**Background**

A brand that sells science and craft kits online wants a cardboard robot arm worked by hand levers. A child of eight or older builds it at home and then uses it to pick things up from a table. Parcels are dropped and bent on the way. A damaged or missing piece means a return, and so does a kit that the child cannot finish.

**Goals**

- The arm turns all the way round on its base, reaches out and down to the table, grips and lifts.
- It picks up a paper cup or a sponge of 20 g, 40 to 60 mm wide, at least 300 mm from its turning axis.
- One child works it with two hands. No control needs more than 10 N.
- It is built without glue, scissors or batteries. Household hand tools are allowed.
- Empty and let go, it stands on a smooth table in every pose.

**Constraints**

- Volume: 20,000 kits a year.
- Pack: at most 350 x 250 x 25 mm, to go as a large letter. The kit weighs at most 200 g.
- Built size: the base fits in a circle of 250 mm, and the arm is never more than 250 mm high.
- Strength: either lever takes a 10 N push at the end of its travel without damage.
- Use: indoors and dry, on a table, with no clamp.
- Price: about €20 in the shop, so the packed kit should cost under €4.

The designer's answer:

## A light arm that reaches far past its feet

A grip at 300 mm or more lies far outside a 250 mm base. The board is light, so the base cannot balance a load out there.

The feet span 220 mm. Two neighbouring feet support the arm up to 95.5 × cos 45° + 14.5 = 82 mm ahead of the turning axis. With all the board in E flute the kit would weigh 80 g, and I estimate that the centre of mass of the empty arm would lie 71 mm out when stretched. The spare moment would be 80 × 11 = 880 g mm. The pads' middle is 338 mm out, so 880 / (338 − 82) gives about 3 g. The keel and the deck beam are solid card, which puts 6 g more near the axis. That brings the centre of mass in to 80 × 71 / 86 = 66 mm, and 86 × 16 / 256 gives about 5 g.

To carry 20 g with no hand on it, the feet would then have to span about 320 mm. At the 250 mm limit they would carry about 9 g. So the child's hands steady the loaded arm, and the base only has to keep the empty one up.

## Four motions for two hands

The child turns the plinth directly. One lever reaches and the other grips, both on one axis line across a tower behind the boom. The elbow needs no control of its own, because a link makes it follow.

| Choice | Taken | Alternative | Why it loses |
|---|---|---|---|
| Elbow | front link, nearly a parallelogram | rigid elbow, same starting dip | the jaws touch the table at 277 mm, with the forearm 44° down |
| Elbow control | follows the boom | a third lever | there is no third hand |
| Grip drive | string | rods and cranks | needs a crank at shoulder and elbow, with more pieces and screws |
| Board, 1.5 mm | E flute, 450 g/m², for all but the keel and the deck beam | solid card throughout, 1050 g/m² | 0.164 m² weighs 172 g instead of 74 g, and the boom needs about seven bands instead of three |
| Cutting | steel-rule die | laser | the die creases in the same stroke; a laser leaves that as a second job |

## Reach: 54° of boom from 81° of lever

The boom is 140 mm between pivots and goes from 18° to 72° off upright. The reach lever has a 48 mm crank and a 154 mm link to the boom, 72 mm above the shoulder. The front link, 138 mm long, lets the forearm dip only from 12° to 23°. At the end of the way the jaws are about 7 mm above the table.

Three rubber bands give an estimated 30 N mm with the boom down, where the empty arm asks 39. There the forearm dips 0.27° for each degree of the boom, so a 20 g load adds 0.196 N × (133 + 0.27 × 166) mm = 35 N mm. The hand therefore holds 39 + 35 − 30 = 44 N mm. The link acts at 48 mm from both pivots there, so the paddle at 100 mm takes about 0.4 N. With the boom up the bands win, and park the arm.

## Grip: a string that rubs on folds

The string leaves an eye 44 mm up the grip lever and runs under the boom's foot, up its front and into the forearm. It turns round the forearm's mouth and pulls a slider forward. Two links then shut the jaws, and a band on the slider opens them.

The string turns through about 390° where the jaws pick up. At a friction of 0.3 its pull is divided by e^(0.3 × 6.8) = 7.7. The string passes about 37 mm from the lever's pivot, so a slider that asks 0.7 N needs 0.7 × 7.7 × 37/88 = 2.3 N at the paddle, and the lever's own two bands add about 0.3 N. With 20 g in the jaws I estimate 5 to 8 N. On a cut edge the string would saw into the board, so each large turn on which it slides is a fold.

The elbow takes up string as the arm reaches. The foot of the boom's front wall is folded back as a sole, and the string leaves it as the boom goes down. I estimate that reaching still shifts the string by 2.3 mm.

The slider moves 17.8 mm. The claws go from about 90 mm apart to touching. They stand 3 mm past the pads, so that a round cup does not slip out forward.

## Where a 10 N push ends up

At full reach a stop arm on the lever's two posts lands on the tower's back, so the link carries none of the push. The contact is 14 to 30 mm below the axis: 10 × 100 / 22 = 45 N over a 16 mm fold, or 2.8 N a millimetre. At the other end the link lies along 23 mm of the tower's near wall. On the grip lever, with the jaws shut, the push ends in the string: 10 × 88 / 37 = 24 N. The lever's eye and the boom's sole have yet to be checked for that pull.

From the tower the moment goes through two screws into the keel and the plinth's floor. It then passes the turning post to a channel under the deck, 118 mm long. The keel and this channel, the deck beam, are solid card. In E flute, with only the feet held down, I estimate that they would bear 7 N. Their strength goes with the fibre in their walls, so solid card takes them to about 7 × 1050 / 450 = 16 N.

## One way of cutting

A kit has 30 board pieces of 23 shapes, which is 600,000 blanks a year. Each is cut and creased in one stroke. The cost aim rules out moulds of our own, so every fitting is a stock part.

| Pieces | Material | Process and what it asks |
|---|---|---|
| Foot plate, drum | card | die-cut, folded; ears spring into slots |
| Keel, deck beam | solid card | die-cut in a run of their own, folded |
| Plinth floor, plinth, tower | card | die-cut, folded; flutes run up the loaded walls of floor and tower |
| Levers, links, discs, washers | card | die-cut, mostly flat; flutes along levers and links |
| Cleat paddle, stop arm | card | die-cut, one fold each |
| Boom, forearm, jaws | card | die-cut, folded into boxes with tab locks |
| Two string guides, slider | card | die-cut, folded |
| 20 posts, each with a screw | PP | bought |
| Six size 18 bands; 0.8 mm string | natural rubber; polyester | bought |

Folds have a 1.5 mm inside radius, and slots for one ply are 1.7 mm wide. A box's lock tab has ears that lie about 2 mm over each end of its slot. They are folded back to pass and opened out behind it, which replaces glue.

Every pivot is a 5 mm post in a 5.3 mm hole. The screw seats on the barrel's end, and the barrel is at least 0.5 mm longer than its plies, so a child cannot clamp the joint by overtightening. There are four barrel lengths and one screw.

## Building and repair

The order is base and turning floor, plinth cover, tower, boom, forearm, levers, jaws, slider, bands and string. Hand holes in the boxes let a finger or a driver hold the inner posts. The string goes on last, with the jaws wide open, which sets its length. A torn piece comes off by its screws or tabs.

## Check against the brief

- **Full turn:** met; no stop. Drag is estimated at 0.04 N m, so one hand holds a foot while the other turns.
- **Down to the table, with two hands:** met for height; the jaws stop about 7 mm above the table. Turning with a load is to be tested, since one hand grips and the other has to hold a foot. Nobody then holds the reach lever. With the arm raised, the bands give an estimated 26 N mm. The empty arm asks 10, and 20 g add 0.196 N × (43 + 0.22 × 177) mm = 16 N mm, so nothing is spare, even before the string's pull is counted. If the arm sinks in the test, it needs a fourth band.
- **20 g at 300 mm:** met for reach, 338 mm at the pads' middle. The grip on 20 g is to be tested.
- **40 to 60 mm objects:** met; the claws open to about 90 mm.
- **10 N effort:** to be tested. Estimates are 0.4 N to reach and 5 to 8 N to grip with a load.
- **No glue, scissors or batteries:** met; tabs, screws, bands and a knotted string hold it, and a screwdriver is the only tool.
- **A child can finish it:** to be tested in trial builds from the age of eight, above all the posts inside the boxes and the string.
- **Stands empty:** to be tested; estimated margin 16 mm with the keel and the deck beam in solid card, where E flute throughout would leave 11 mm.
- **10 N push:** to be tested, both with the hand braced on the tower and with only the feet held down. For the second I estimate that the keel and the deck beam bear 16 N in 1.5 mm solid card, where E flute would bear 7 N. The floor and the drum beside them are E flute, and may give first; what they bear is still to be calculated. The solid card adds a second board and its cutting run to the cost.
- **Pack:** the largest blank, the drum, is about 202 mm square. Four layers and the screw heads make about 18 mm; the packing is to be tested by dropping and bending it.
- **Mass:** met for the arm's pieces, at about 86 g by the board's area against 200 g; the instructions and the carton are not weighed yet. The 86 g are made up of 80 g for 0.164 m² at 450 g/m² with the fittings, and 6 g more for the solid card in the keel and the deck beam.
- **Base and height:** met; 220 mm and 221 mm.
- **Cost:** not costed; board, dies, fittings and packing have to be priced against the €4 before release. One cutting process, one screw and stock bands serve it; the second board for the keel and the deck beam works against it.

The main trade-offs are a loaded arm that tips if let go, and a string that loses most of its pull to friction.

design.py (build123d, millimetres) builds the pieces and their assembly, and ends with product, the parts list, where each made piece names the folder of its shop programs. Its other words: bodies: what moves as one, the first standing still; joins: how the copies of a body hold; joints: a tree, each at 0 in the pose drawn; stops: copies that meet at the end of a range; loops: pins that close a linkage; couples: gears, screws, belts and cables; springs: their two ends; cables: drawn only; order: each copy with the way it comes from, and how far; show: about six seconds of the product at work; in_place: wound, tied or threaded where it sits; carries: the load of its use; yearly: how many are made in a year; spec: the ratings, loads, sizes and flows of such a product; drives: what moves each axis; tools: tool points with their payload. Part 1 of 2:

FILE: design.py
"""Lever-operated robot arm: a glueless kit of die-cut E-flute board and solid card, plastic screws, a string and six rubber bands."""

from math import acos, asin, atan2, cos, degrees, dist, hypot, radians, sin, sqrt, tan

from build123d import *


T = 1.5
CREASE_R = T  # inside radius of every fold
FOLD = CREASE_R + T  # from a fold's outer corner to where the flat begins
PLAY = 0.25  # between plies that move on each other
LAP = 0.1  # round a tab in its slot, and under a lip
SLOT = T + 2 * LAP
RELIEF = 1.5  # beside a flap that is cut out of a panel
LIP = 9
BRIM = FOLD - 0.5  # how far a free edge reaches past the start of the folds beside it
LOCK_W, LOCK_L, CATCH, NECK_PLAY = 14, 3.5, 2, 0.5  # a lock's slot and head; each ear lies 2 over the slot's end
TAPER, TAPER_L = 1, 2.5  # lead-in of a plain tab
LINK_W, LEVER_W = 19, 30
EYE_D = 4  # eyes and slots for the string and the slider's band

# Bought fittings
HEAD_D, HEAD_H = 12, 1
BARREL_D, PIVOT_D = 5, 5.3
THREAD_D, THREAD_PITCH, THREAD_L = 3.5, 0.6, 4
SCREW_CROSS, POST_CROSS, CROSS_W, CROSS_DEPTH = 4, 6, 0.8, 0.6  # the driver's recess ends within the head
HEAD_R, LEAD_IN = 0.6, 0.3
POST_2, POST_3, POST_4, POST_SLIDER = 3.5, 5, 6.5, 10  # barrels for two, three and four plies, and for the slider
BAND, BAND_PITCH = 1.1, 1.15  # size 18, 70 long when slack: stretched by 15 to 40% on the boom and the grip lever, and 25 to 50% on the slider
HOOK_W, HOOK_TIP, HOOK_BARB = 8, 3, 2
STRING_D, STRING_TURNS = 0.8, 3

# Base
FOOT_SPAN, FOOT_TIP_R, FOOT_ROOT_R, FOOT_ROOT_AT = 220, 14.5, 21, 66
DECK_Z, DECK_R, DRUM_FLAT, FLAP_W, FLAP_FOOT = 17.5, 81, 74, 62, 2
TUCK_W = 25
TUCK_L, TUCK_EAR, TUCK_CHEEK_L, TUCK_CHEEK_H, OPENING_D = 8, (5, 9), 9, 13, 100
BEAM_L, BEAM_W, BEAM_FOOT_L, BEAM_WINDOW = 118, 20, 104, (18, 54, 9)
WASHER_D = 15

# Plinth: y from the slew axis, z from the underside of its floor
FLOOR_Z = DECK_Z + PLAY
PLINTH_W, PLINTH_H, PLINTH_FRONT, PLINTH_REAR = 58, 21.25, -61, 83
SIDE_WALLS = [(-60, -8), (14, 61)]
PARTITION_L, PARTITION_H, PARTITION_TAB_W, PARTITION_TAB_AT = 17.5, 17, 7, 15.5
FLOOR_NOTCH = 8
REAR_TAB_W, REAR_TAB_AT = 11, 18
REAR_WALL_Y = PLINTH_REAR - T - LAP
HATCH_W, HATCH_FRONT, HATCH_R = 33, 2, 6
RAISED_TAB_H, RAISED_TAB_W = 17, 19
WELL_REAR, BAND_WELL_REAR = 72, 37  # the hatch runs on under the tower
FLOOR_WINDOWS, FLOOR_WINDOW_W = [(-47, -17), (17, 70)], 14
KEEL_W, KEEL_FRONT, KEEL_NOSE_H, KEEL_LOCK, KEEL_LOCK_W, KEEL_FOOT = 22, -48, 8, -27, 12, (64, 76)
KEEL_WINDOW = (-43, -15, 11)
BRACKET_FRONT, BRACKET_REAR, BRACKET_R = -83, -62, 13
EAR_R = 14.5

# Boom: z from the shoulder toward the elbow, y to the rear
SHOULDER = (-39, 60)
BOOM_L, BOOM_W, BOOM_D, BOOM_LEAN = 140, 28, 35, 18
BOOM_PIN = 72
BOOM_WINDOW, BOOM_WINDOW_W = (61, 80), 21
BOOM_TRAVEL = 54  # the reach lever's stop ends the boom's way just before the jaws touch the table
# The front wall's foot is folded back under the shoulder, and gives up the string that the elbow takes
SOLE_SLANT, SOLE_L, SOLE_LIP_L, SOLE_LIP_FOLD, SOLE_TAB_W = 30, 17.5, 3, 64, 6
FENCE_W, FENCE_L, FENCE_FOLD, FENCE_WEB = 13, 10, 120, 3  # its eye keeps the string on the sole's fold and off the bands
BOOM_HAND_HOLE = (62, 115, 16)  # from, to and width
CHEEK_HAND_HOLE = (66, 112, 14)  # in the far cheek: a straight driver reaches the boom pin's post
BOOM_REAR_FROM, BOOM_CAP, BOOM_TOP_R = 55, 127, 14
BOOM_LIP_TO, BOOM_LOCK, CAP_TAB_W = 112, 98, 8
BOOM_GUIDE_AT, BOOM_GUIDE_H, BOOM_GUIDE_R = 24, 6.5, 2
BOOM_FLAP_L = 4
# The bands give 26, 36 and 30 N mm with the boom up, half way and down; the empty arm asks 10, 28 and 39 (all in solid card: 22, 61 and 84).
# So they park it upright, and the hand holds the reach lever back when the arm is down or loaded
BOOM_BANDS, HOOK_LOW, HOOK_HIGH = 3, (17, -4), (23, 72)
SIDE_X = BOOM_W / 2 + PLAY + T  # outer face of the ears, the forearm and the tower's near wall

# Tower and levers
TOWER_W, TOWER_D, TOWER_H, TOWER_BACK_H, TOWER_FRONT = 39, 56.5, 73.5, 77, 23
TOWER_AT = (SIDE_X - TOWER_W / 2, TOWER_FRONT + TOWER_D / 2, FLOOR_Z + PLINTH_H)
TOWER_SCREW = 9
WINDOW_W, WINDOW_SILL, WINDOW_SHOULDER, ARCH_R, ARCH_TOP = 31, 20, 39, 12, 52
TOWER_LOCKS, TOWER_TAB_AT, LINK_REST_L = (18, 55), -4, 23
TOWER_HAND_HOLE, SILL_FLAP_L = (18, 40, 18), 3
LEVER_AXIS = (52, 101)
REACH_LEVER_L, CRANK, REACH_LINK_L = 100, 48, 154
LINK_FLANGE, LINK_FLANGE_W = (42, 107), 4  # on the reach link's inner side, against buckling
STOP_HUB_R, STOP_KNEE_R, STOP_TAIL_ROOT = LEVER_W / 2, 9, (30, 240)  # the tail leaves the hub at these angles
STOP_KNEE, STOP_R, STOP_FACE, STOP_FACE_W = (27, 11.5), 8, (-30, -14), 4  # the face lies 14 to 30 below the lever's axis when it stops
GRIP_LEVER_L, GRIP_LEAN, LEVER_EYE = 88, 16, (44, 3)
LEVER_BANDS, LEVER_HOOK = 2, (17.5, 3)  # ahead of the lever's axis and over it; 17 to 25 N mm take the grip lever forward
FLOOR_HOOK, FLOOR_HOOK_Z = (38, 52), 6
WINDING_FROM, WINDING_L, WINDING_SLANT = (55, -25), 37, 78  # from between the cleat's lobes to the notch in the front edge
NOTCH_W, CLEAT_LOBE_R, CLEAT_LOBE_ROOT = 3, 5.5, (30, -9)
CLEAT_L, CLEAT_OFFSET, CLEAT_R = 82, -2, 16
CLEAT_STEM_R = 9  # behind the grip lever
GRIP_TAIL_L, GRIP_TAIL_R = 9, 12  # inside the tower
PLY_KEY_AT, PLY_KEY_W = -15, 10  # the cleat paddle's key, which takes the grip lever's torque at its tail

# Forearm: x from the elbow toward the jaws, z from its middle
FORE_L, FORE_H, FORE_TOP_FROM = 150, 36, -3
FORE_BOTTOM_FROM, FORE_LIP, FORE_LOCKS = 36, (40, 112), (73, 98)
FORE_HAND_HOLE = (63, 118, 16)
DISC_D = 32
LINK_FOOT, LUG, FRONT_LINK_L = (-72.5, 27.5), (51, -29), 138
LUG_Y = -T / 2 - PLAY  # face of the lug and of the bracket on which the front link turns
GUIDE_AT, GUIDE_H, GUIDE_TOP_W, GUIDE_R = 15, 13, 25, 5
GUIDE_EYES, GUIDE_EYE_H = 7, 2
GUIDE_LOCK_W, GUIDE_FOOT_L, GUIDE_FOOT_FOLD = 10, 6, 98  # the foot is folded until its tip lies at the wall
STRING_SLOT, STRING_SLOT_Y, MOUTH_Y = (33, 50), -8.5, -2
STRING_WINDOW, STRING_FLAP_W, STRING_FLAP_L, STRING_FLAP_FOLD = (1, 11.5), 7, 4, 110  # the string comes up over this fold
HEM_L = 4  # the top's end is turned under, so that the string runs on the liner
BAND_HOOK_W, BAND_HOOK_L = 3.5, 4
SLIDER_AT, SLIDER_SLOT = 88, (67, 121)
SLIDER_R, SLIDER_TAIL, SLIDER_KEY = 8, 11, 6

# Jaws: x from the pivot along the pad, y outward
JAW_PIVOT, JAW_OPEN = (130, 14.5), 20.5
JAW_EAR_R = 6.5
JAW_H = FORE_H + 2 * (PLAY + T)
JAW_ROOT_R, JAW_PIN, JAW_LUG_R = 12, (12, 26), 9
PAD_Y, PAD_FROM, JAW_TIP, JAW_RAKE = -10, 36, 65, 18.5
CLAW = 3  # the outer wall runs on past the pad, and keeps a cup or a ball from slipping out forward
JAW_THROAT, JAW_HEEL = [(9, -11.5), (19, -3), (32, -2)], (17, 24)
LOBE_W, LOBE_L, LOBE_AT = 10.5, 8, 8.5
JAW_FINGER_HOLE, JAW_FINGER_D = (41, 9), 18  # a finger steadies the bottom plate while its tab is locked
JAW_LINK_KNEE, JAW_LINK_KNEE_R = (57, 10), 11


def turned(point, angle, origin=(0, 0)):
    """A point of a plane, turned about zero and then moved to origin."""
    c, s = cos(radians(angle)), sin(radians(angle))
    return origin[0] + point[0] * c - point[1] * s, origin[1] + point[0] * s + point[1] * c


def bearing(start, end):
    return degrees(atan2(end[1] - start[1], end[0] - start[0]))


def knee(start, first, end, second):
    """The joint of two bars that reach from start to end, on the left of that line."""
    gap = dist(start, end)
    return turned((first, 0), bearing(start, end) + degrees(acos((first**2 + gap**2 - second**2) / (2 * first * gap))), start)


# The linkages, as (y, z)
ELBOW = turned((0, BOOM_L), BOOM_LEAN, SHOULDER)
BOOM_PIN_AT = turned((0, BOOM_PIN), BOOM_LEAN, SHOULDER)
CRANK_PIN = knee(BOOM_PIN_AT, REACH_LINK_L, LEVER_AXIS, CRANK)
LINK_TOP = knee(LINK_FOOT, FRONT_LINK_L, ELBOW, hypot(*LUG))
FORE_DIP = bearing(LINK_TOP, ELBOW) + bearing((0, 0), LUG)
JAW_PIN_AT = turned(JAW_PIN, JAW_OPEN, JAW_PIVOT)
JAW_LINK_L = dist((SLIDER_AT, 0), JAW_PIN_AT)


def linkage(lean):
    """How far the reach lever, the reach link, the elbow and the front link have turned when the boom has gone down by lean."""
    pin, elbow = [turned((0, length), BOOM_LEAN + lean, SHOULDER) for length in (BOOM_PIN, BOOM_L)]
    crank, top = knee(pin, REACH_LINK_L, LEVER_AXIS, CRANK), knee(LINK_FOOT, FRONT_LINK_L, elbow, hypot(*LUG))
    lever = bearing(LEVER_AXIS, crank) - bearing(LEVER_AXIS, CRANK_PIN)
    link = bearing(pin, crank) - bearing(BOOM_PIN_AT, CRANK_PIN) - lever
    return lever, link, bearing(top, elbow) - bearing(LINK_TOP, ELBOW) - lean, bearing(LINK_FOOT, top) - bearing(LINK_FOOT, LINK_TOP)


REACH_RANGE, _, ELBOW_RANGE, _ = linkage(BOOM_TRAVEL)
REACH_ANGLE = bearing(LEVER_AXIS, CRANK_PIN)
GRIP_X = SIDE_X - TOWER_W + T + PLAY  # just inside the tower's far wall


class Span(BaseSketchObject):
    """A rectangle given by its edges."""

    def __init__(self, across, up, mode=Mode.ADD):
        (x0, x1), (y0, y1) = sorted(across), sorted(up)
        super().__init__(Face(Wire.make_polygon([(x0, y0), (x1, y0), (x1, y1), (x0, y1)])), mode=mode)


class Outline(BaseSketchObject):
    """A polygon through its corners, in either sense."""

    def __init__(self, *corners, rotation=0, mode=Mode.ADD):
        area = sum(a[0] * b[1] - a[1] * b[0] for a, b in zip(corners, corners[1:] + corners[:1]))
        super().__init__(Face(Wire.make_polygon(corners if area > 0 else corners[::-1])), rotation, mode=mode)


class Bar(BaseSketchObject):
    """Two rounds, joined by their tangents."""

    def __init__(self, start, end, start_r, end_r=None, mode=Mode.ADD):
        end_r = end_r or start_r
        way, spread = bearing(start, end), degrees(acos((start_r - end_r) / dist(start, end)))
        a = [turned((start_r, 0), way + angle, start) for angle in (spread, 180, -spread)]
        b = [turned((end_r, 0), way + angle, end) for angle in (-spread, 0, spread)]
        edges = [Edge.make_three_point_arc(*a), Edge.make_line(a[2], b[0]), Edge.make_three_point_arc(*b), Edge.make_line(b[2], a[0])]
        super().__init__(Face(Wire(edges)), mode=mode)


class LockTab(Outline):
    """A tab along +y for a slot of that width in a fold. The slot takes two plies, so the ears are folded back
    to pass it, and opened out again behind it."""

    def __init__(self, width, through, rotation=0):
        neck, ear, shoulder = width / 2 - CATCH, width / 2 + CATCH, through + NECK_PLAY
        half = [(neck, 0), (neck, shoulder), (ear, shoulder), (ear, shoulder + LOCK_L / 2), (width / 2, shoulder + LOCK_L)]
        super().__init__(*half, *[(-x, y) for x, y in half[::-1]], rotation=rotation)


class HookTab(Outline):
    """A tab along +y for a slit of one ply. Its head passes freely while the slit stands CATCH further toward +x; its one ear catches when the slit slides home."""

    def __init__(self, width):
        back, neck, ear, shoulder = CATCH - width / 2, width / 2, width / 2 + CATCH, T + NECK_PLAY
        lead, top = shoulder + LOCK_L / 2, shoulder + LOCK_L
        super().__init__((back, 0), (neck, 0), (neck, shoulder), (ear, shoulder), (ear, lead), (ear - TAPER, top), (back + TAPER, top), (back, lead))


class Tongue(Outline):
    """A plain tab along -y, with a lead-in."""

    def __init__(self, width, length, rotation=0):
        half = [(width / 2, 0), (width / 2, TAPER_L - length), (width / 2 - TAPER, -length)]
        super().__init__(*half, *[(-x, y) for x, y in half[::-1]], rotation=rotation)


class BentSlot(BaseSketchObject):
    """The slot for a tab that runs on round a fold: a flat along +x, the fold about zero, and a second flat."""

    def __init__(self, first, angle, second):
        inner, outer = [[turned((along, -radius), turn) for along, turn in ((-first - LAP, 0), (0, 0), (0, angle / 2), (0, angle), (second + LAP, angle))]
                        for radius in (CREASE_R - LAP, FOLD + LAP)]
        ends = [*Wire.make_polygon([*inner[1::-1], *outer[:2]], close=False).edges(), *Wire.make_polygon([*outer[3:], *inner[:2:-1]], close=False).edges()]
        super().__init__(Face(Wire([*ends, Edge.make_three_point_arc(*outer[1:4]), Edge.make_three_point_arc(*inner[3:0:-1])])), mode=Mode.SUBTRACT)


def hook(root, seat, bands, up):
    """The corners of a finger from root outward. The bands lie side by side from seat on, over it (up = 1) or under it (-1), behind a barb."""
    barb, level = seat[0] + bands * BAND_PITCH, seat[1]
    tip = barb + HOOK_TIP
    return [(out, level + up * rise) for out, rise in ((root, 0), (barb, 0), (barb, HOOK_BARB), (tip, HOOK_BARB), (tip, -HOOK_W), (root, -HOOK_W))]


def both(half):
    return -half, half


def around(middle, width):
    return middle - width / 2, middle + width / 2


def at_x(x):
    """A sketch plane in (y, z); the panel grows toward +x."""
    return Plane.YZ.offset(x)


def at_y(y):
    """A sketch plane in (x, z); the panel grows toward -y."""
    return Plane.XZ.offset(-y)


def at_z(z):
    return Plane.XY.offset(z)


def holes(diameter, *places):
    with Locations(*places):
        Circle(diameter / 2, mode=Mode.SUBTRACT)


def hand_hole(start, end, width, rotation=0):
    """A round-ended opening through which a finger holds a post inside a box."""
    with Locations(turned(((start + end) / 2, 0), rotation)):
        SlotOverall(end - start, width, rotation, mode=Mode.SUBTRACT)


def crease(start, end, one, other):
    """A square fold along the outer corner from start to end; one and other point along its two panels."""
    run = Vector(end) - Vector(start)
    with BuildSketch(Plane(start, one, Vector(one).cross(Vector(other))), mode=Mode.PRIVATE) as section:
        with Locations((FOLD, FOLD)):
            Circle(FOLD)
            Circle(CREASE_R, mode=Mode.SUBTRACT)
        Span((0, FOLD), (0, FOLD), mode=Mode.INTERSECT)
    extrude(section.sketch, run.length, dir=run.normalized())


def flap(root, width, ahead, inward, length, angle=90, mode=Mode.ADD):
    """A fold by any angle and the flat beyond it; root is the middle of a panel's edge, on the fold's outer side. Gives the flat's end and its two ways."""
    plane = Plane(root, ahead, Vector(ahead).cross(Vector(inward)))

    def at(radius, turn, along=0):
        return turned((along, -radius), turn, (0, FOLD))

    with BuildSketch(plane.offset(-width / 2), mode=Mode.PRIVATE) as section:
        with BuildLine():
            for radius in (FOLD, CREASE_R):
                ThreePointArc(at(radius, 0), at(radius, angle / 2), at(radius, angle))
            Polyline(at(FOLD, angle), at(FOLD, angle, length), at(CREASE_R, angle, length), at(CREASE_R, angle))
            Line(at(FOLD, 0), at(CREASE_R, 0))
        make_face()
    extrude(section.sketch, width, dir=plane.z_dir, mode=mode)
    return plane.from_local_coords(at(FOLD, angle, length)), *[way.rotate(Axis((0, 0, 0), plane.z_dir), angle) for way in (plane.x_dir, plane.y_dir)]


def lock_slot(middle, width, wall, lip):
    """Opens the fold between a wall and its lip for a lock tab."""
    with BuildSketch(Plane(middle, wall, Vector(wall).cross(Vector(lip))), mode=Mode.PRIVATE) as section:
        Span((0, FOLD + 2 * LAP), (0, FOLD))
    extrude(section.sketch, width / 2 + LAP, both=True, mode=Mode.SUBTRACT)


RIGHT, LEFT, BACK, FRONT, UP, DOWN = (1, 0, 0), (-1, 0, 0), (0, 1, 0), (0, -1, 0), (0, 0, 1), (0, 0, -1)


def make_foot_plate():
    """A ring with four feet, flat on the table. Each of the drum's tucks lies in a notch, between two slotted cheeks that are folded up out of it."""
    edge, notch = DRUM_FLAT - FOLD, TUCK_W / 2 + LAP
    start = edge - TUCK_CHEEK_L
    with BuildPart() as plate:
        with BuildSketch():
            Outline(*[turned((edge, y), angle) for angle in range(0, 360, 90) for y in both(FLAP_W / 2)])
            with PolarLocations(0, 4, 45):
                Bar((FOOT_ROOT_AT, 0), (FOOT_SPAN / 2 - FOOT_TIP_R, 0), FOOT_ROOT_R, FOOT_TIP_R)
            with PolarLocations(0, 4):
                Span((start - RELIEF, edge), both(notch + FOLD), mode=Mode.SUBTRACT)
            with GridLocations(BEAM_W - T, 0, 2, 1):  # for the beam
                Rectangle(SLOT, BEAM_FOOT_L + 2 * LAP, mode=Mode.SUBTRACT)
            holes(OPENING_D, (0, 0))  # a driver reaches the slew post through it
        extrude(amount=T)
        with BuildPart(mode=Mode.PRIVATE) as cheeks:
            for side in (1, -1):
                crease((start, side * notch, 0), (edge, side * notch, 0), (0, side, 0), UP)
                with BuildSketch(at_y(side * notch)):
                    Span((start, edge), (FOLD, TUCK_CHEEK_H))
                    Span(around(DRUM_FLAT - TUCK_L + T / 2, SLOT), (TUCK_EAR[0] - LAP, TUCK_EAR[1] + LAP), mode=Mode.SUBTRACT)
                extrude(amount=-side * T)
        with PolarLocations(0, 4):
            add(cheeks.part)
    return plate.part


def make_drum():
    """The deck with its four flaps. Each flap's tuck ends in two ears; the foot plate's cheeks are bent aside, and spring back over them."""
    edge, inner, half = DRUM_FLAT - FOLD, DRUM_FLAT - TUCK_L, TUCK_W / 2
    with BuildPart() as drum:
        with BuildSketch(at_z(DECK_Z - T)):
            with BuildLine():
                for angle in range(0, 360, 90):
                    Line(turned((edge, -FLAP_W / 2), angle), turned((edge, FLAP_W / 2), angle))
                    ThreePointArc(turned((edge, FLAP_W / 2), angle), turned((DECK_R, 0), angle + 45), turned((FLAP_W / 2, edge), angle))
            make_face()
            holes(PIVOT_D, (0, 0))
        extrude(amount=T)
        with BuildPart(mode=Mode.PRIVATE) as skirt:
            crease((DRUM_FLAT, -FLAP_W / 2, DECK_Z), (DRUM_FLAT, FLAP_W / 2, DECK_Z), LEFT, DOWN)
            with BuildSketch(at_x(DRUM_FLAT - T)):
                Span(both(FLAP_W / 2), (FLAP_FOOT, DECK_Z - FOLD))
                Span(both(half + RELIEF), (0, FOLD), mode=Mode.SUBTRACT)
            extrude(amount=T)
            crease((DRUM_FLAT, -half, 0), (DRUM_FLAT, half, 0), LEFT, UP)
            with BuildSketch():
                Span((inner + FOLD, edge), both(half))
            extrude(amount=T)
            crease((inner, -half, 0), (inner, half, 0), RIGHT, UP)
            with BuildSketch(at_x(inner)):
                Span(both(half), (FOLD, TUCK_EAR[0]))
                Span(both(half + T + CATCH), TUCK_EAR)
            extrude(amount=T)
        with PolarLocations(0, 4):
            add(skirt.part)
    return drum.part


def make_deck_beam():
    # a channel under the deck: it carries the deck's middle, and takes the slew post's pull out to the flaps
    top = DECK_Z - T
    with BuildPart() as beam:
        with BuildSketch(at_z(top - T)):
            Span(both(BEAM_W / 2 - FOLD), both(BEAM_L / 2))
            for angle in both(90):
                hand_hole(*BEAM_WINDOW, rotation=angle)
            holes(PIVOT_D, (0, 0))
        extrude(amount=T)
        for side in (1, -1):
            crease((side * BEAM_W / 2, -BEAM_L / 2, top), (side * BEAM_W / 2, BEAM_L / 2, top), (-side, 0, 0), DOWN)
            with BuildSketch(at_x(side * BEAM_W / 2)):
                Span(both(BEAM_L / 2), (T, top - FOLD))
                Span(both(BEAM_FOOT_L / 2), (LAP, T))
            extrude(amount=-side * T)
    return beam.part


def make_ring(diameter):
    with BuildPart() as ring:
        with BuildSketch():
            Circle(diameter / 2)
            holes(PIVOT_D, (0, 0))
        extrude(amount=T)
    return ring.part


def make_washer():
    return make_ring(WASHER_D)


def make_elbow_disc():
    return make_ring(DISC_D)


def make_plinth_floor():
    """The turning floor, with the shoulder's ears, the front link's bracket and the rear wall."""
    half, rear = PLINTH_W / 2, REAR_WALL_Y
    axis = (SHOULDER[0], SHOULDER[1] - FLOOR_Z)
    start, end = around(axis[0], 2 * EAR_R)
    hook_x = GRIP_X + 1.5 * T
    with BuildPart() as floor:
        with BuildSketch():
            Span(both(half - T - PLAY), (PLINTH_FRONT, rear - FOLD))
            Span(both(half), (SIDE_WALLS[1][1] + RELIEF, rear - FOLD))
            Span((-half + FOLD, LUG_Y - FOLD), (BRACKET_FRONT, PLINTH_FRONT))
            for side in (1, -1):
                Span((side * (SIDE_X - FOLD), side * half), (start - RELIEF, end + RELIEF), mode=Mode.SUBTRACT)
                Span((side * (half - FLOOR_NOTCH), side * half), (SIDE_WALLS[0][1] + FOLD, SIDE_WALLS[1][0]), mode=Mode.SUBTRACT)
                Span((side * -(hook_x + FOLD), side * half), (SIDE_WALLS[1][0], FLOOR_HOOK[1] + RELIEF), mode=Mode.SUBTRACT)
                with Locations(*[(side * PARTITION_TAB_AT, y - T / 2) for _, y in SIDE_WALLS]):
                    Rectangle(PARTITION_TAB_W + 2 * LAP, SLOT, mode=Mode.SUBTRACT)
                Span(around(side * (KEEL_W - T) / 2, SLOT), (KEEL_FOOT[0] + FOLD - LAP, KEEL_FOOT[1] - FOLD + LAP), mode=Mode.SUBTRACT)
            for window in FLOOR_WINDOWS:
                hand_hole(*window, FLOOR_WINDOW_W, rotation=90)
            holes(PIVOT_D, (0, 0))
        extrude(amount=T)
        # Ears
        for side in (1, -1):
            crease((side * SIDE_X, start, 0), (side * SIDE_X, end, 0), (-side, 0, 0), UP)
            with BuildSketch(at_x(side * SIDE_X)):
                Span((start, end), (FOLD, axis[1]))
                with Locations(axis):
                    Circle(EAR_R)
                    if side < 0:  # lower hook of the boom's bands
                        Outline(*hook(0, HOOK_LOW, BOOM_BANDS, -1), rotation=BOOM_LEAN)
                holes(PIVOT_D, axis)
            extrude(amount=-side * T)
        # Lower hook of the grip lever's bands
        crease((hook_x, FLOOR_HOOK[0], 0), (hook_x, FLOOR_HOOK[1], 0), RIGHT, UP)
        with BuildSketch(at_x(hook_x)):
            Span(FLOOR_HOOK, (FOLD, FLOOR_HOOK_Z + HOOK_W))
            Outline(*[(LEVER_AXIS[0] - ahead, z) for ahead, z in hook(LEVER_AXIS[0] - FLOOR_HOOK[0], (LEVER_HOOK[0], FLOOR_HOOK_Z), LEVER_BANDS, -1)])
        extrude(amount=T)
        # Bracket; its cheeks also keep the plinth's front flap shut
        for x, side in ((-half, -1), (LUG_Y, 1)):
            crease((x, BRACKET_FRONT, 0), (x, BRACKET_REAR, 0), (-side, 0, 0), UP)
            with BuildSketch(at_x(x)) as cheek:
                Span((BRACKET_FRONT, BRACKET_REAR), (FOLD, PLINTH_H))
                fillet(cheek.vertices().group_by(Axis.Y)[-1].sort_by(Axis.X)[0], BRACKET_R)
                if side > 0:
                    holes(PIVOT_D, (LINK_FOOT[0], LINK_FOOT[1] - FLOOR_Z))
            extrude(amount=-side * T)
        # Rear wall
        crease((-half, rear, 0), (half, rear, 0), FRONT, UP)
        with BuildSketch(at_y(rear)) as wall:
            Span(both(RAISED_TAB_W / 2), (FOLD, PLINTH_H + RAISED_TAB_H))  # the tower's back is screwed to this tab
            fillet(wall.vertices().group_by(Axis.Y)[-1], HATCH_R)
            holes(PIVOT_D, (0, PLINTH_H + TOWER_SCREW))
            Span(both(half), (FOLD, PLINTH_H - FOLD))
            with Locations(*[(x, PLINTH_H - FOLD) for x in both(REAR_TAB_AT)]):
                Tongue(REAR_TAB_W, FOLD + TAPER_L, rotation=180)
        extrude(amount=T)
    return floor.part


def make_keel():
    # a channel on the floor, under the slew screw's head. The tower's front is screwed to its raised end, its feet hold the floor's
    # rear down and its two locks the plinth's front, so the levers' moment reaches the slew screw through its walls
    half, top = KEEL_W / 2, PLINTH_H - T
    back, sole = TOWER_FRONT + 2 * T, T + FOLD
    shoulder = KEEL_LOCK - KEEL_LOCK_W
    with BuildPart() as keel:
        with BuildSketch(at_z(T)):
            Span(both(half - FOLD), (KEEL_FRONT, back - FOLD))
            hand_hole(*KEEL_WINDOW, rotation=90)
            holes(PIVOT_D, (0, 0))
        extrude(amount=T)
        for side in (1, -1):
            crease((side * half, KEEL_FRONT, T), (side * half, back - FOLD - RELIEF, T), (-side, 0, 0), UP)
            with BuildSketch(at_x(side * half)):
                Outline((KEEL_FRONT, sole), (KEEL_FOOT[1], sole), (KEEL_FOOT[1], top), (shoulder, top), (KEEL_FRONT, KEEL_NOSE_H))
                Span(KEEL_FOOT, (T, sole))
                Span((KEEL_FOOT[0] + FOLD, KEEL_FOOT[1] - FOLD), (LAP, T))
                with Locations((KEEL_LOCK, top)):
                    HookTab(KEEL_LOCK_W)
            extrude(amount=-side * T)
        crease((FOLD - half, back, T), (half - FOLD, back, T), FRONT, UP)
        with BuildSketch(at_y(back)) as tab:
            Span(both(half - T - PLAY), (sole, PLINTH_H + RAISED_TAB_H))
            fillet(tab.vertices().group_by(Axis.Y)[-1], FOLD)
            holes(PIVOT_D, (TOWER_AT[0], PLINTH_H + TOWER_SCREW))
        extrude(amount=T)
    return keel.part


def make_plinth():
    """The cover over the floor, shut in under the tower. The openings in its sides are flaps, folded in as partitions and tabbed into the floor."""
    half, top = PLINTH_W / 2, PLINTH_H
    edge, brim = half - FOLD, half - FOLD + BRIM
    tower_x = TOWER_AT[0]
    hook_tip = max(turned(corner, BOOM_LEAN)[0] for corner in hook(0, HOOK_LOW, BOOM_BANDS, -1))
    with BuildPart() as plinth:
        with BuildSketch(at_z(top - T)):
            Span(both(edge), (PLINTH_FRONT + FOLD, PLINTH_REAR - FOLD))
            Span(both(brim), (SIDE_WALLS[0][1] - RELIEF, SIDE_WALLS[1][0] - RELIEF))
            Span(both(brim), (SIDE_WALLS[1][1] - RELIEF, PLINTH_REAR - FOLD))
            with Locations((tower_x, (HATCH_FRONT + BAND_WELL_REAR) / 2)):
                RectangleRounded(HATCH_W, BAND_WELL_REAR - HATCH_FRONT, HATCH_R, mode=Mode.SUBTRACT)
            Span((GRIP_X, 0), (TOWER_FRONT + FOLD, BAND_WELL_REAR), mode=Mode.SUBTRACT)
            Span((GRIP_X + FOLD, KEEL_W / 2 - FOLD), (BAND_WELL_REAR, WELL_REAR), mode=Mode.SUBTRACT)
            for side in (1, -1):  # the ears' slots let the cover shift onto the keel's locks, and the far one passes its hook
                Span(around(side * (SIDE_X - T / 2), SLOT), (SHOULDER[0] - EAR_R - CATCH, SHOULDER[0] + (EAR_R if side > 0 else hook_tip) + LAP), mode=Mode.SUBTRACT)
                with Locations((side * (KEEL_W - T) / 2, KEEL_LOCK)):
                    Rectangle(SLOT, KEEL_LOCK_W + 2 * LAP, mode=Mode.SUBTRACT)
                with Locations((tower_x + side * (TOWER_W - T) / 2, TOWER_AT[1] + TOWER_TAB_AT)):
                    Rectangle(SLOT, LOCK_W + 2 * LAP, mode=Mode.SUBTRACT)
        extrude(amount=T)
        # Side walls and partitions
        for side in (1, -1):
            for start, end in SIDE_WALLS:
                crease((side * half, max(start, PLINTH_FRONT + FOLD), top), (side * half, end - FOLD, top), (-side, 0, 0), DOWN)
                with BuildSketch(at_x(side * half)):
                    Span((start, end - FOLD), (PLAY, top - FOLD))
                extrude(amount=-side * T)
                crease((side * half, end, T), (side * half, end, PARTITION_H), (-side, 0, 0), FRONT)
                with BuildSketch(at_y(end)):
                    Span((side * edge, side * (half - PARTITION_L)), (T, PARTITION_H))
                    Span(around(side * PARTITION_TAB_AT, PARTITION_TAB_W), (LAP, T))
                extrude(amount=T)
        # Front flap
        crease((-edge, PLINTH_FRONT, top), (edge, PLINTH_FRONT, top), BACK, DOWN)
        with BuildSketch(at_y(PLINTH_FRONT + T)):
            Span(both(edge), (T, top - FOLD))
        extrude(amount=T)
        # Rear lip, slotted for the floor's tabs
        crease((-brim, PLINTH_REAR, top), (brim, PLINTH_REAR, top), FRONT, DOWN)
        with BuildSketch(at_y(PLINTH_REAR)):
            Span(both(brim), (top - LIP, top - FOLD))
        extrude(amount=T)
        for x in both(REAR_TAB_AT):
            lock_slot((x, PLINTH_REAR, top), REAR_TAB_W, FRONT, DOWN)
        lock_slot((0, PLINTH_REAR, top), RAISED_TAB_W, FRONT, DOWN)
    return plinth.part


def make_tower():
    """An open-topped tube that carries both levers. The window's flap is folded in; two tabs place the tube, and two screws hold it down."""
    x, y = TOWER_W / 2, TOWER_D / 2
    lip_x = -x - LAP - T
    axis = (LEVER_AXIS[0] - TOWER_AT[1], LEVER_AXIS[1] - TOWER_AT[2])
    slope = radians(bearing(BOOM_PIN_AT, CRANK_PIN))
    rest = [(at, CRANK_PIN[1] - TOWER_AT[2] - LINK_W / 2 / cos(slope) + (TOWER_AT[1] + at - CRANK_PIN[0]) * tan(slope)) for at in (y - FOLD, y - FOLD - LINK_REST_L)]
    flap_half, sill = WINDOW_W / 2 - RELIEF, WINDOW_SILL - FOLD
    with BuildPart() as tower:
        with BuildSketch(at_y(-y + T)):
            Span(both(x - FOLD), (0, TOWER_H))
            Span(both(WINDOW_W / 2), (sill, WINDOW_SHOULDER), mode=Mode.SUBTRACT)
            Bar((0, WINDOW_SILL + ARCH_R), (0, ARCH_TOP - ARCH_R), ARCH_R, mode=Mode.SUBTRACT)
            holes(PIVOT_D, (0, TOWER_SCREW))
        extrude(amount=T)
        crease((-flap_half, -y, WINDOW_SILL), (flap_half, -y, WINDOW_SILL), BACK, DOWN)
        with BuildSketch(at_z(WINDOW_SILL - T)):
            Span(both(flap_half), (-y + FOLD, -y + FOLD + SILL_FLAP_L))
        extrude(amount=T)
        with BuildSketch(at_y(y)):
            Span((lip_x + FOLD, x - FOLD), (0, TOWER_BACK_H))
            hand_hole(*TOWER_HAND_HOLE, rotation=90)
            holes(PIVOT_D, (-TOWER_AT[0], TOWER_SCREW))
        extrude(amount=T)
        for corner_x, corner_y in ((-x, -y), (x, -y), (x, y), (lip_x, y)):
            crease((corner_x, corner_y, 0), (corner_x, corner_y, TOWER_H), RIGHT if corner_x < 0 else LEFT, BACK if corner_y < 0 else FRONT)
        with BuildSketch(at_x(lip_x)):
            Span((y - LIP, y - FOLD), (0, TOWER_H))
        extrude(amount=T)
        for z in TOWER_LOCKS:
            lock_slot((lip_x, y, z), LOCK_W, RIGHT, FRONT)
        for side in (1, -1):
            with BuildSketch(at_x(side * x)):
                Span(both(y - FOLD), (0, TOWER_H))
                with Locations((TOWER_TAB_AT, 0)):
                    Tongue(LOCK_W, 2 * FOLD)
                if side > 0:  # the reach link comes to rest along this edge, between the lever and its stop arm: 1.3 N a mm under 10 N
                    Outline(*rest, (rest[1][0] - FOLD, TOWER_H), (y - FOLD, TOWER_H))
                else:
                    with Locations(*[(y - FOLD, z) for z in TOWER_LOCKS]):
                        LockTab(LOCK_W, FOLD, rotation=-90)
                holes(PIVOT_D, axis)
            extrude(amount=-side * T)
    return tower.part


def make_strip(length, width, *pivots):
    with BuildPart() as strip:
        with BuildSketch():
            Bar((0, 0), (length, 0), width / 2)
            holes(PIVOT_D, *[(x, 0) for x in pivots])
        extrude(amount=T)
    return strip.part


def make_reach_lever():
    return make_strip(REACH_LEVER_L, LEVER_W, 0, CRANK)


def make_reach_link():
    root = FOLD - LINK_W / 2
    with BuildPart() as link:
        with BuildSketch():
            Bar((0, 0), (REACH_LINK_L, 0), LINK_W / 2)
            Span((LINK_FLANGE[0] - RELIEF, LINK_FLANGE[1] + RELIEF), (-LINK_W, root), mode=Mode.SUBTRACT)
            holes(PIVOT_D, (0, 0), (REACH_LINK_L, 0))
        extrude(amount=T)
        flap((sum(LINK_FLANGE) / 2, root, T), LINK_FLANGE[1] - LINK_FLANGE[0], FRONT, DOWN, LINK_FLANGE_W)
    return link.part


def make_stop_arm():
    # inside the tower, on both of the reach lever's posts. At the end of the reach its folded face lies flat on the tower's back,
    # so that the link carries none of the hand's push: 2.8 N a mm of fold under 10 N
    end = -REACH_ANGLE - REACH_RANGE
    root = TOWER_FRONT + TOWER_D - T - FOLD - LEVER_AXIS[0]
    with BuildPart() as arm:
        with BuildSketch():
            Bar((0, 0), STOP_KNEE, STOP_HUB_R, STOP_KNEE_R)
            Bar(STOP_KNEE, (CRANK, 0), STOP_KNEE_R, STOP_R)
            Outline(*[(root, z) for z in STOP_FACE], *[turned((STOP_HUB_R, 0), angle) for angle in STOP_TAIL_ROOT], rotation=end)
            holes(PIVOT_D, (0, 0), (CRANK, 0))
        extrude(amount=T)
        flap((*turned((root, sum(STOP_FACE) / 2), end), T), STOP_FACE[1] - STOP_FACE[0], (*turned((1, 0), end), 0), DOWN, STOP_FACE_W)
    return arm.part


def make_front_link():
    return make_strip(FRONT_LINK_L, LINK_W, 0, FRONT_LINK_L)


def on_winding(along, across=0):
    return turned((along, across), WINDING_SLANT, WINDING_FROM)


def front_notch():
    with Locations(on_winding(WINDING_L + LEVER_W / 2)):
        Rectangle(LEVER_W, NOTCH_W, WINDING_SLANT, mode=Mode.SUBTRACT)


def make_grip_lever():
    with BuildPart() as lever:
        with BuildSketch():
            Bar((0, 0), (GRIP_LEVER_L, 0), LEVER_W / 2)
            Bar((0, 0), (-GRIP_TAIL_L, 0), LEVER_W / 2, GRIP_TAIL_R)
            Span((PLY_KEY_AT - LAP, PLY_KEY_AT + FOLD), both(PLY_KEY_W / 2 + LAP), mode=Mode.SUBTRACT)
            Outline(*[(z, ahead) for ahead, z in hook(0, LEVER_HOOK, LEVER_BANDS, 1)], rotation=-GRIP_LEAN)  # inside the tower
            front_notch()
            holes(EYE_D, LEVER_EYE)
            holes(PIVOT_D, (0, 0))
        extrude(amount=T)
    return lever.part


def make_cleat_paddle():
    upper, lower = both(NOTCH_W / 2 + CLEAT_LOBE_R)
    with BuildPart() as paddle:
        with BuildSketch():
            Bar((PLY_KEY_AT + CLEAT_STEM_R, 0), (CLEAT_L, CLEAT_OFFSET), CLEAT_STEM_R, CLEAT_R)
            Bar(CLEAT_LOBE_ROOT, on_winding(0, lower), 2 * CLEAT_LOBE_R, CLEAT_LOBE_R)
            Bar(on_winding(LEVER_W / 2, upper), on_winding(0, upper), CLEAT_LOBE_R)
            Outline(on_winding(0, upper), on_winding(0, lower), CLEAT_LOBE_ROOT, on_winding(WINDING_L / 2, upper))
            Span((PLY_KEY_AT - FOLD, PLY_KEY_AT + FOLD), both(CLEAT_STEM_R), mode=Mode.SUBTRACT)
            front_notch()
            holes(EYE_D, LEVER_EYE)
            holes(PIVOT_D, (0, 0))
        extrude(amount=T)
        crease((PLY_KEY_AT, -PLY_KEY_W / 2, 0), (PLY_KEY_AT, PLY_KEY_W / 2, 0), RIGHT, UP)
        with BuildSketch(at_x(PLY_KEY_AT)):
            Span(both(PLY_KEY_W / 2), (FOLD, 4 * T))
        extrude(amount=T)
    return paddle.part


def make_boom():
    """A box with two cheeks. The window's flap is folded in; the cap and the sole are tabbed into both cheeks and keep the box square."""
    x, y = BOOM_W / 2, BOOM_D / 2
    flat, lip_x, wall_top = x - FOLD, -x - LAP - T, BOOM_CAP - FOLD
    flap_half, lintel = BOOM_WINDOW_W / 2 - RELIEF, BOOM_WINDOW[1]
    hook_from, hook_to = HOOK_HIGH[1] - HOOK_W, HOOK_HIGH[1] + HOOK_BARB
    lip_fold = Location((FOLD - y, FOLD), -SOLE_SLANT) * Pos(SOLE_L, 0)  # in the side view, the middle of the fold at the sole's end
    with BuildPart() as boom:
        # Front wall
        with BuildSketch(at_y(-y + T)):
            Span(both(flat), (FOLD, wall_top))
            Span(both(BOOM_WINDOW_W / 2), (BOOM_WINDOW[0], lintel + FOLD), mode=Mode.SUBTRACT)
            Span(both(GUIDE_LOCK_W / 2 + LAP), (BOOM_GUIDE_AT - LAP, BOOM_GUIDE_AT + T + LAP), mode=Mode.SUBTRACT)
        extrude(amount=T)
        for side in (1, -1):
            crease((side * x, -y, FOLD), (side * x, -y, wall_top - RELIEF), (-side, 0, 0), BACK)
        # Sole; its lip runs on into the cheeks with the tabs, so that each tab is an angle and takes the string's pull edgewise
        end, ahead, inward = flap((0, -y, FOLD), 2 * flat, DOWN, BACK, SOLE_L, 90 - SOLE_SLANT)
        lip_end, rising, lip_inward = flap(end, 2 * (x - PLAY), ahead, inward, SOLE_LIP_L, SOLE_LIP_FOLD)
        with BuildSketch(Plane(end, RIGHT, inward)):
            Span(both(x - PLAY), (-SOLE_TAB_W, 0))
        extrude(amount=T)
        # Fence: folded down from the lip across the string's way, with a long eye
        corner = lip_end + lip_inward * T + Vector(-flat, 0, 0)
        flap(corner + Vector(FENCE_W / 2, 0, 0), FENCE_W, rising, -lip_inward, FENCE_L, FENCE_FOLD)
        flap(corner + Vector(FENCE_WEB + EYE_D / 2, 0, 0), EYE_D, rising, -lip_inward, FENCE_L - FENCE_WEB, FENCE_FOLD, Mode.SUBTRACT)
        # The window's flap
        crease((-flap_half, -y, lintel), (flap_half, -y, lintel), BACK, UP)
        with BuildSketch(at_z(lintel)):
            Span(both(flap_half), (-y + FOLD, -y + FOLD + BOOM_FLAP_L))
        extrude(amount=T)
        # Cap; the string runs over its fold
        crease((-flat, -y, BOOM_CAP), (flat, -y, BOOM_CAP), BACK, DOWN)
        with BuildSketch(at_z(BOOM_CAP - T)):
            Span(both(flat), (-y + FOLD, CAP_TAB_W / 2 + RELIEF))
            Span(both(x - PLAY), both(CAP_TAB_W / 2))
        extrude(amount=T)
        # Rear wall and its lip
        crease((x, y, BOOM_REAR_FROM), (x, y, wall_top - RELIEF), LEFT, FRONT)
        with BuildSketch(at_y(y)):
            Span((lip_x + FOLD, flat), (BOOM_REAR_FROM, wall_top - RELIEF))
            hand_hole(*BOOM_HAND_HOLE, rotation=90)
        extrude(amount=T)
        crease((lip_x, y, BOOM_REAR_FROM), (lip_x, y, BOOM_LIP_TO), RIGHT, FRONT)
        with BuildSketch(at_x(lip_x)):
            Span((y - LIP, y - FOLD), (BOOM_REAR_FROM, BOOM_LIP_TO))
        extrude(amount=T)
        lock_slot((lip_x, y, BOOM_LOCK), LOCK_W, RIGHT, FRONT)
        lock_slot((lip_x, y, (hook_from + hook_to) / 2), hook_to - hook_from, RIGHT, FRONT)
        # Cheeks
        for side in (1, -1):
            with BuildSketch(at_x(side * x)):
                Bar((0, 0), (0, BOOM_L), y - FOLD)
                Span(both(y), (BOOM_L - BOOM_TOP_R, BOOM_L + y), mode=Mode.SUBTRACT)
                Bar((0, wall_top - y), (0, BOOM_L), y - FOLD, BOOM_TOP_R)
                if side > 0:
                    holes(PIVOT_D, (0, BOOM_PIN))
                else:  # lock tab, and a second one that is the bands' upper hook
                    with Locations((y - FOLD, BOOM_LOCK)):
                        LockTab(LOCK_W, FOLD, rotation=-90)
                    Outline(*hook(0, HOOK_HIGH, BOOM_BANDS, 1))
                    hand_hole(*CHEEK_HAND_HOLE, rotation=90)
                holes(PIVOT_D, (0, 0), (0, BOOM_L))
                Span(both(CAP_TAB_W / 2 + LAP), around(BOOM_CAP - T / 2, SLOT), mode=Mode.SUBTRACT)
                with Locations(lip_fold):
                    BentSlot(SOLE_TAB_W, SOLE_LIP_FOLD, SOLE_LIP_L)
            extrude(amount=-side * T)
    return boom.part


def make_guide(base_w, height, corner_r):
    """A plate with two arched eyes. The creased tongue between them goes through a slit straight, and folds over behind the wall."""
    root = NECK_PLAY - T
    with BuildPart() as guide:
        with BuildSketch() as face:
            Outline((-base_w / 2, 0), (base_w / 2, 0), (GUIDE_TOP_W / 2, height), (-GUIDE_TOP_W / 2, height))
            fillet(face.vertices().group_by(Axis.Y)[-1], corner_r)
            for x in both(GUIDE_EYES):
                Bar((x, 0), (x, GUIDE_EYE_H), EYE_D / 2, mode=Mode.SUBTRACT)
            Span(both(GUIDE_LOCK_W / 2), (root, 0))
        extrude(amount=T)
        middle, _, inward = flap((0, root, 0), GUIDE_LOCK_W, FRONT, UP, GUIDE_FOOT_L / 2, GUIDE_FOOT_FOLD)
        with BuildSketch(Plane(middle, RIGHT, inward)):
            Tongue(GUIDE_LOCK_W, GUIDE_FOOT_L / 2)
        extrude(amount=T)
    return guide.part


def make_guide_plate():
    return make_guide(2 * SIDE_X, GUIDE_H, GUIDE_R)


def make_boom_guide():
    return make_guide(BOOM_W, BOOM_GUIDE_H, BOOM_GUIDE_R)


def make_forearm():
    """A box, open at both ends. The jaws' ears stay flat where the sides fold; the lip ends in the front link's lug."""
    y, z = SIDE_X, FORE_H / 2
    flat, lip_z = y - FOLD, -z - LAP - T
    gap = around(JAW_PIVOT[0], 2 * (JAW_EAR_R + RELIEF))
    web = z - FOLD - (JAW_PIVOT[1] + JAW_EAR_R - y) - RELIEF
    jaw_pivots = [(JAW_PIVOT[0], side * JAW_PIVOT[1]) for side in (1, -1)]
    with BuildPart() as forearm:
        # Top
        with BuildSketch(at_z(z - T)):
            Span((FORE_TOP_FROM, FORE_L - FOLD), both(flat))
            Bar(*jaw_pivots, JAW_EAR_R)
            Span((JAW_PIVOT[0], FORE_L - FOLD), both(flat + BRIM))
            Bar((SLIDER_AT, 0), (SLIDER_SLOT[1] - PIVOT_D / 2, 0), PIVOT_D / 2, mode=Mode.SUBTRACT)
            Span((SLIDER_SLOT[0], SLIDER_AT), both(PIVOT_D / 2), mode=Mode.SUBTRACT)
            Bar((STRING_SLOT[0] + EYE_D / 2, STRING_SLOT_Y), (STRING_SLOT[1] - EYE_D / 2, STRING_SLOT_Y), EYE_D / 2, mode=Mode.SUBTRACT)
            Span((GUIDE_AT - LAP, GUIDE_AT + T + LAP), both(GUIDE_LOCK_W / 2 + LAP), mode=Mode.SUBTRACT)
            for side in (1, -1):  # hook of the slider's band
                Span((FORE_TOP_FROM, FORE_TOP_FROM + BAND_HOOK_L), around(GUIDE_EYES + side * (BAND_HOOK_W + RELIEF) / 2, RELIEF), mode=Mode.SUBTRACT)
            Span(STRING_WINDOW, around(-GUIDE_EYES, STRING_FLAP_W + 2 * RELIEF), mode=Mode.SUBTRACT)
            holes(PIVOT_D, *jaw_pivots)
        extrude(amount=T)
        flap((STRING_WINDOW[1], -GUIDE_EYES, z), STRING_FLAP_W, LEFT, DOWN, STRING_FLAP_L, STRING_FLAP_FOLD)
        flap((FORE_L - FOLD, 0, z), 2 * (y - T - PLAY), RIGHT, DOWN, HEM_L, 180)
        # Sides
        for side in (1, -1):
            crease((FORE_TOP_FROM, side * y, z), (gap[0], side * y, z), (0, -side, 0), DOWN)
            with BuildSketch(at_y(side * y)):
                Circle(z)
                Span((FORE_TOP_FROM - RELIEF, z), (z - FOLD, z), mode=Mode.SUBTRACT)
                Span((0, FORE_L), both(z - FOLD))
                Span((0, FORE_BOTTOM_FROM - RELIEF), (-z, 0))
                if side < 0:
                    Span((0, gap[0]), (lip_z + FOLD, 0))
                Span(gap, (web, z), mode=Mode.SUBTRACT)
                Span(gap, (-z, -web), mode=Mode.SUBTRACT)
                holes(PIVOT_D, (0, 0))
            extrude(amount=side * T)
        # Lip and lug
        crease((FORE_LIP[0], -y, lip_z), (FORE_LIP[1], -y, lip_z), BACK, UP)
        with BuildSketch(at_z(lip_z)):
            Span(FORE_LIP, (-flat, LUG_Y - FOLD))
        extrude(amount=T)
        for x in FORE_LOCKS:
            lock_slot((x, -y, lip_z), LOCK_W, UP, BACK)
        lug_from, lug_to = around(LUG[0], LINK_W)
        crease((lug_from, LUG_Y, lip_z + T), (lug_to, LUG_Y, lip_z + T), FRONT, DOWN)
        with BuildSketch(at_y(LUG_Y)):
            with Locations(LUG):
                Circle(LINK_W / 2)
            Span((lug_from, lug_to), (LUG[1], 0), mode=Mode.SUBTRACT)
            Span((lug_from, lug_to), (LUG[1], lip_z + T - FOLD))
            holes(PIVOT_D, LUG)
        extrude(amount=T)
        # Bottom
        crease((FORE_BOTTOM_FROM, y, -z), (gap[0], y, -z), FRONT, UP)
        with BuildSketch(at_z(-z)):
            Span((FORE_BOTTOM_FROM, FORE_L), both(flat))
            Bar(*jaw_pivots, JAW_EAR_R)
            Span((JAW_PIVOT[0], FORE_L), both(flat + BRIM))
            with Locations(*[(x, -flat) for x in FORE_LOCKS]):
                LockTab(LOCK_W, FOLD, rotation=180)
            hand_hole(*FORE_HAND_HOLE)
            holes(PIVOT_D, *jaw_pivots)
        extrude(amount=T)
    return forearm.part


def make_slider():
    # it rides on the forearm's top, and its key hangs in the slot behind the post
    with BuildPart() as slider:
        with BuildSketch():
            Circle(SLIDER_R)
            Span((-SLIDER_TAIL + FOLD, 0), both(SLIDER_R))
            holes(PIVOT_D, (0, 0))
        extrude(amount=T)
        crease((-SLIDER_TAIL, -BARREL_D / 2, T), (-SLIDER_TAIL, BARREL_D / 2, T), RIGHT, DOWN)
        with BuildSketch(at_x(-SLIDER_TAIL)):
            Span(both(BARREL_D / 2), (T - FOLD, T - SLIDER_KEY))
        extrude(amount=T)
    return slider.part

def make_near_jaw():
    """Top plate, pad and bottom plate in one run; the outer wall folds down, locks on the bottom plate's tab and ends in the claw."""
    z = JAW_H / 2
    lip_z = -z - LAP - T
    wall_l = (JAW_PIN[1] - PAD_Y) / cos(radians(JAW_RAKE))
    corner = FOLD / tan(radians(90 - JAW_RAKE) / 2)  # from the tip to where the two folds end
    pad_to = JAW_TIP - corner * T / FOLD - PLAY  # the pad ends behind the outer wall

    def on_wall(along, inward=0, height=0):
        return (*turned((along, inward), 90 + JAW_RAKE, (JAW_TIP, PAD_Y)), height)

    along, inward = [(*turned(way, 90 + JAW_RAKE), 0) for way in ((1, 0), (0, 1))]
    pad_end, wall_end = on_wall(corner, FOLD)[:2], on_wall(wall_l, FOLD)[:2]
    plate = [(0, 0), turned((JAW_ROOT_R, 0), -90), *JAW_THROAT, (PAD_FROM, PAD_Y + FOLD), pad_end, wall_end, JAW_HEEL, turned((JAW_ROOT_R, 0), 135)]
    with BuildPart() as jaw:
        with BuildSketch(at_z(z - T)):
            Outline(*plate)
            Circle(JAW_ROOT_R)
            Bar((0, 0), JAW_PIN, JAW_LUG_R)
            holes(PIVOT_D, (0, 0), JAW_PIN)
        extrude(amount=T)
        # Pad
        for side in (1, -1):
            crease((PAD_FROM, PAD_Y, side * z), (pad_end[0], PAD_Y, side * z), BACK, (0, 0, -side))
        with BuildSketch(at_y(PAD_Y + T)):
            Span((PAD_FROM, pad_to), both(z - FOLD))
        extrude(amount=T)
        # Outer wall with its two lobes, and the lip
        crease(on_wall(corner, 0, z), on_wall(wall_l, 0, z), inward, DOWN)
        with BuildSketch(Plane(on_wall(0), along, -Vector(inward))):
            Span((-CLAW, wall_l), (lip_z + FOLD, z - FOLD))
            for height in both(LOBE_AT):
                Bar((wall_l - LOBE_W, height), (wall_l + LOBE_L - LOBE_W / 2, height), LOBE_W / 2)
        extrude(amount=-T)
        crease(on_wall(corner, 0, lip_z), on_wall(wall_l, 0, lip_z), inward, UP)
        with BuildSketch(Plane(on_wall(0, 0, lip_z), along, UP)):
            Outline((corner, FOLD), (wall_l, FOLD), (wall_l - FOLD, LIP), (corner + FOLD, LIP))
        extrude(amount=T)
        middle = (corner + wall_l) / 2
        lock_slot(on_wall(middle, 0, lip_z), LOCK_W, UP, inward)
        # Bottom plate
        with BuildSketch(at_z(-z)):
            Outline(*plate)
            Circle(JAW_ROOT_R)
            with Locations(on_wall(middle, FOLD)[:2]):
                LockTab(LOCK_W, FOLD, rotation=JAW_RAKE - 90)
            holes(JAW_FINGER_D, JAW_FINGER_HOLE)
            holes(PIVOT_D, (0, 0))
        extrude(amount=T)
    return jaw.part


def make_far_jaw():
    near = make_near_jaw()
    with BuildPart() as jaw:
        add(near)
        mirror(about=Plane.XZ, mode=Mode.REPLACE)
    return jaw.part


def make_jaw_link():
    with BuildPart() as link:
        with BuildSketch():
            Bar((0, 0), JAW_LINK_KNEE, LINK_W / 2)
            Bar(JAW_LINK_KNEE, (JAW_LINK_L, 0), JAW_LINK_KNEE_R, LINK_W / 2)
            holes(PIVOT_D, (0, 0), (JAW_LINK_L, 0))
        extrude(amount=T)
    return link.part


def make_head(cross):
    """The low head of a post or a screw with its cross recess, over z = 0."""
    with BuildPart() as head:
        Cylinder(HEAD_D / 2, HEAD_H, align=(Align.CENTER, Align.CENTER, Align.MIN))
        fillet(head.edges().group_by(Axis.Z)[-1], HEAD_R)
        with BuildSketch(at_z(HEAD_H)):
            for angle in (0, 90):
                Rectangle(cross, CROSS_W, angle)
        extrude(amount=-CROSS_DEPTH, mode=Mode.SUBTRACT)
    return head.part


def make_post(length):
    head = make_head(POST_CROSS)
    with BuildPart() as post:
        add(head)
        Cylinder(BARREL_D / 2, length, align=(Align.CENTER, Align.CENTER, Align.MAX))
        chamfer(post.edges().group_by(Axis.Z)[0], LEAD_IN)
        Hole(THREAD_D / 2)
    return post.part


def make_screw():
    head = make_head(SCREW_CROSS)
    with BuildPart() as screw:
        add(head)
        Cylinder(THREAD_D / 2, THREAD_L, align=(Align.CENTER, Align.CENTER, Align.MAX))
        chamfer(screw.edges().group_by(Axis.Z)[0], LEAD_IN)
    return screw.part


def make_loop(length, width, section, height):
    """A band or a winding drawn tight over two edges: inside length along x from 0, inside width across y."""
    with BuildPart() as loop:
        with BuildSketch() as face:
            Span((-section, length + section), both(width / 2 + section))
            fillet(face.vertices(), section)
            Span((0, length), both(width / 2), mode=Mode.SUBTRACT)
        extrude(amount=height)
    return loop.part


def make_boom_band():
    return make_loop(dist(HOOK_LOW, HOOK_HIGH), 2 * T + PLAY, BAND, BAND)


def make_lever_band():
    return make_loop(LEVER_AXIS[1] + LEVER_HOOK[1] - FLOOR_Z - FLOOR_HOOK_Z, 2 * T + PLAY, BAND, BAND)


def make_winding():
    return make_loop(WINDING_L, 3 * T, STRING_D, STRING_TURNS * STRING_D)


# Levels over the forearm's middle
JAW_TOP = JAW_H / 2
FAR_LINK_Z = JAW_TOP + PLAY
NEAR_LINK_Z = FAR_LINK_Z + T + LAP
SLIDER_POST_Z = FORE_H / 2 - T - PLAY
KNOB_Z = SLIDER_POST_Z + POST_SLIDER - T
BAND_SEAT = FORE_TOP_FROM + BAND_HOOK_L


def make_slider_band():
    """Round the slider's post, through the guide plate and under the hook; drawn in the forearm's frame."""
    low, high = FORE_H / 2, KNOB_Z - BAND - LAP
    hook, post = BAND_HOOK_W / 2, BARREL_D / 2
    with BuildPart() as band:
        with BuildSketch():
            for grow, mode in ((BAND, Mode.ADD), (0, Mode.SUBTRACT)):
                rows = [(BAND_SEAT - BAND, GUIDE_EYES, hook), (BAND_SEAT, GUIDE_EYES, hook), (GUIDE_AT - T, GUIDE_EYES, LAP), (GUIDE_AT + 2 * T, GUIDE_EYES, LAP), (SLIDER_AT, 0, post)]
                Outline(*[(x, y - half - grow) for x, y, half in rows], *[(x, y + half + grow) for x, y, half in rows[::-1]], mode=mode)
                with Locations((SLIDER_AT, 0)):
                    Circle(post + grow, mode=mode)
        extrude(amount=KNOB_Z)
        with BuildSketch(Plane.XZ):
            run = [(BAND_SEAT - BAND, low), (BAND_SEAT, low), (GUIDE_AT, low + GUIDE_EYE_H - BAND / 2), (SLIDER_AT - BARREL_D, high), (SLIDER_AT + BARREL_D, high)]
            Outline(*run, *[(x, z + BAND) for x, z in run[::-1]])
        extrude(amount=SIDE_X, both=True, mode=Mode.INTERSECT)
        with BuildSketch(at_x(BAND_SEAT - BAND)):
            Span(around(GUIDE_EYES, 2 * (hook + BAND)), (low - T - BAND, low))
            Span(around(GUIDE_EYES, 2 * hook), (low - T, low), mode=Mode.SUBTRACT)
        extrude(amount=BAND)
    return band.part


def upright(x, point, angle=0):
    """The place of a flat piece that stands along the arm, its face at x and its length at angle from +y."""
    return Location(Plane((x, *point), (0, *turned((1, 0), angle)), RIGHT))


def facing(point, way):
    return Location(Plane(point, z_dir=way))


BOOM = Location((0, *SHOULDER), (BOOM_LEAN, 0, 0))
FOREARM = Location((0, *ELBOW), (FORE_DIP, 0, 0)) * Rot(0, 0, -90)
GRIP = upright(GRIP_X, LEVER_AXIS, 90 + GRIP_LEAN)
FORE_UP = Vector(0, *turned((0, 1), FORE_DIP))
FORE_ALONG = Vector(0, *turned((-1, 0), FORE_DIP))


def on(place, *point):
    return (place * Pos(*point)).position


# The two ends of each band that stands between two hooks
BOOM_BAND_ENDS = [[on(BOOM, -BOOM_W / 2 - PLAY / 2, y + (n + 0.5) * BAND_PITCH, z) for y, z in (HOOK_LOW, HOOK_HIGH)] for n in range(BOOM_BANDS)]
LEVER_BAND_ENDS = [[Vector(GRIP_X + 2 * T, LEVER_AXIS[0] - LEVER_HOOK[0] - (n + 0.5) * BAND_PITCH, z) for z in (FLOOR_Z + FLOOR_HOOK_Z, LEVER_AXIS[1] + LEVER_HOOK[1])]
                   for n in range(LEVER_BANDS)]


def stretched(low, high):
    return Location(Plane(low, high - low, (high - low).cross(Vector(RIGHT)))) * Pos(0, 0, -BAND / 2)


# Every screwed joint: name, body, the place under the post's head, the way of its barrel, and its length.
# Each screw seats on its barrel's end, which locks the pair and leaves the plies free to turn
CHEEK_IN, STOP_X = BOOM_W / 2 - T, SIDE_X - 2 * T - PLAY
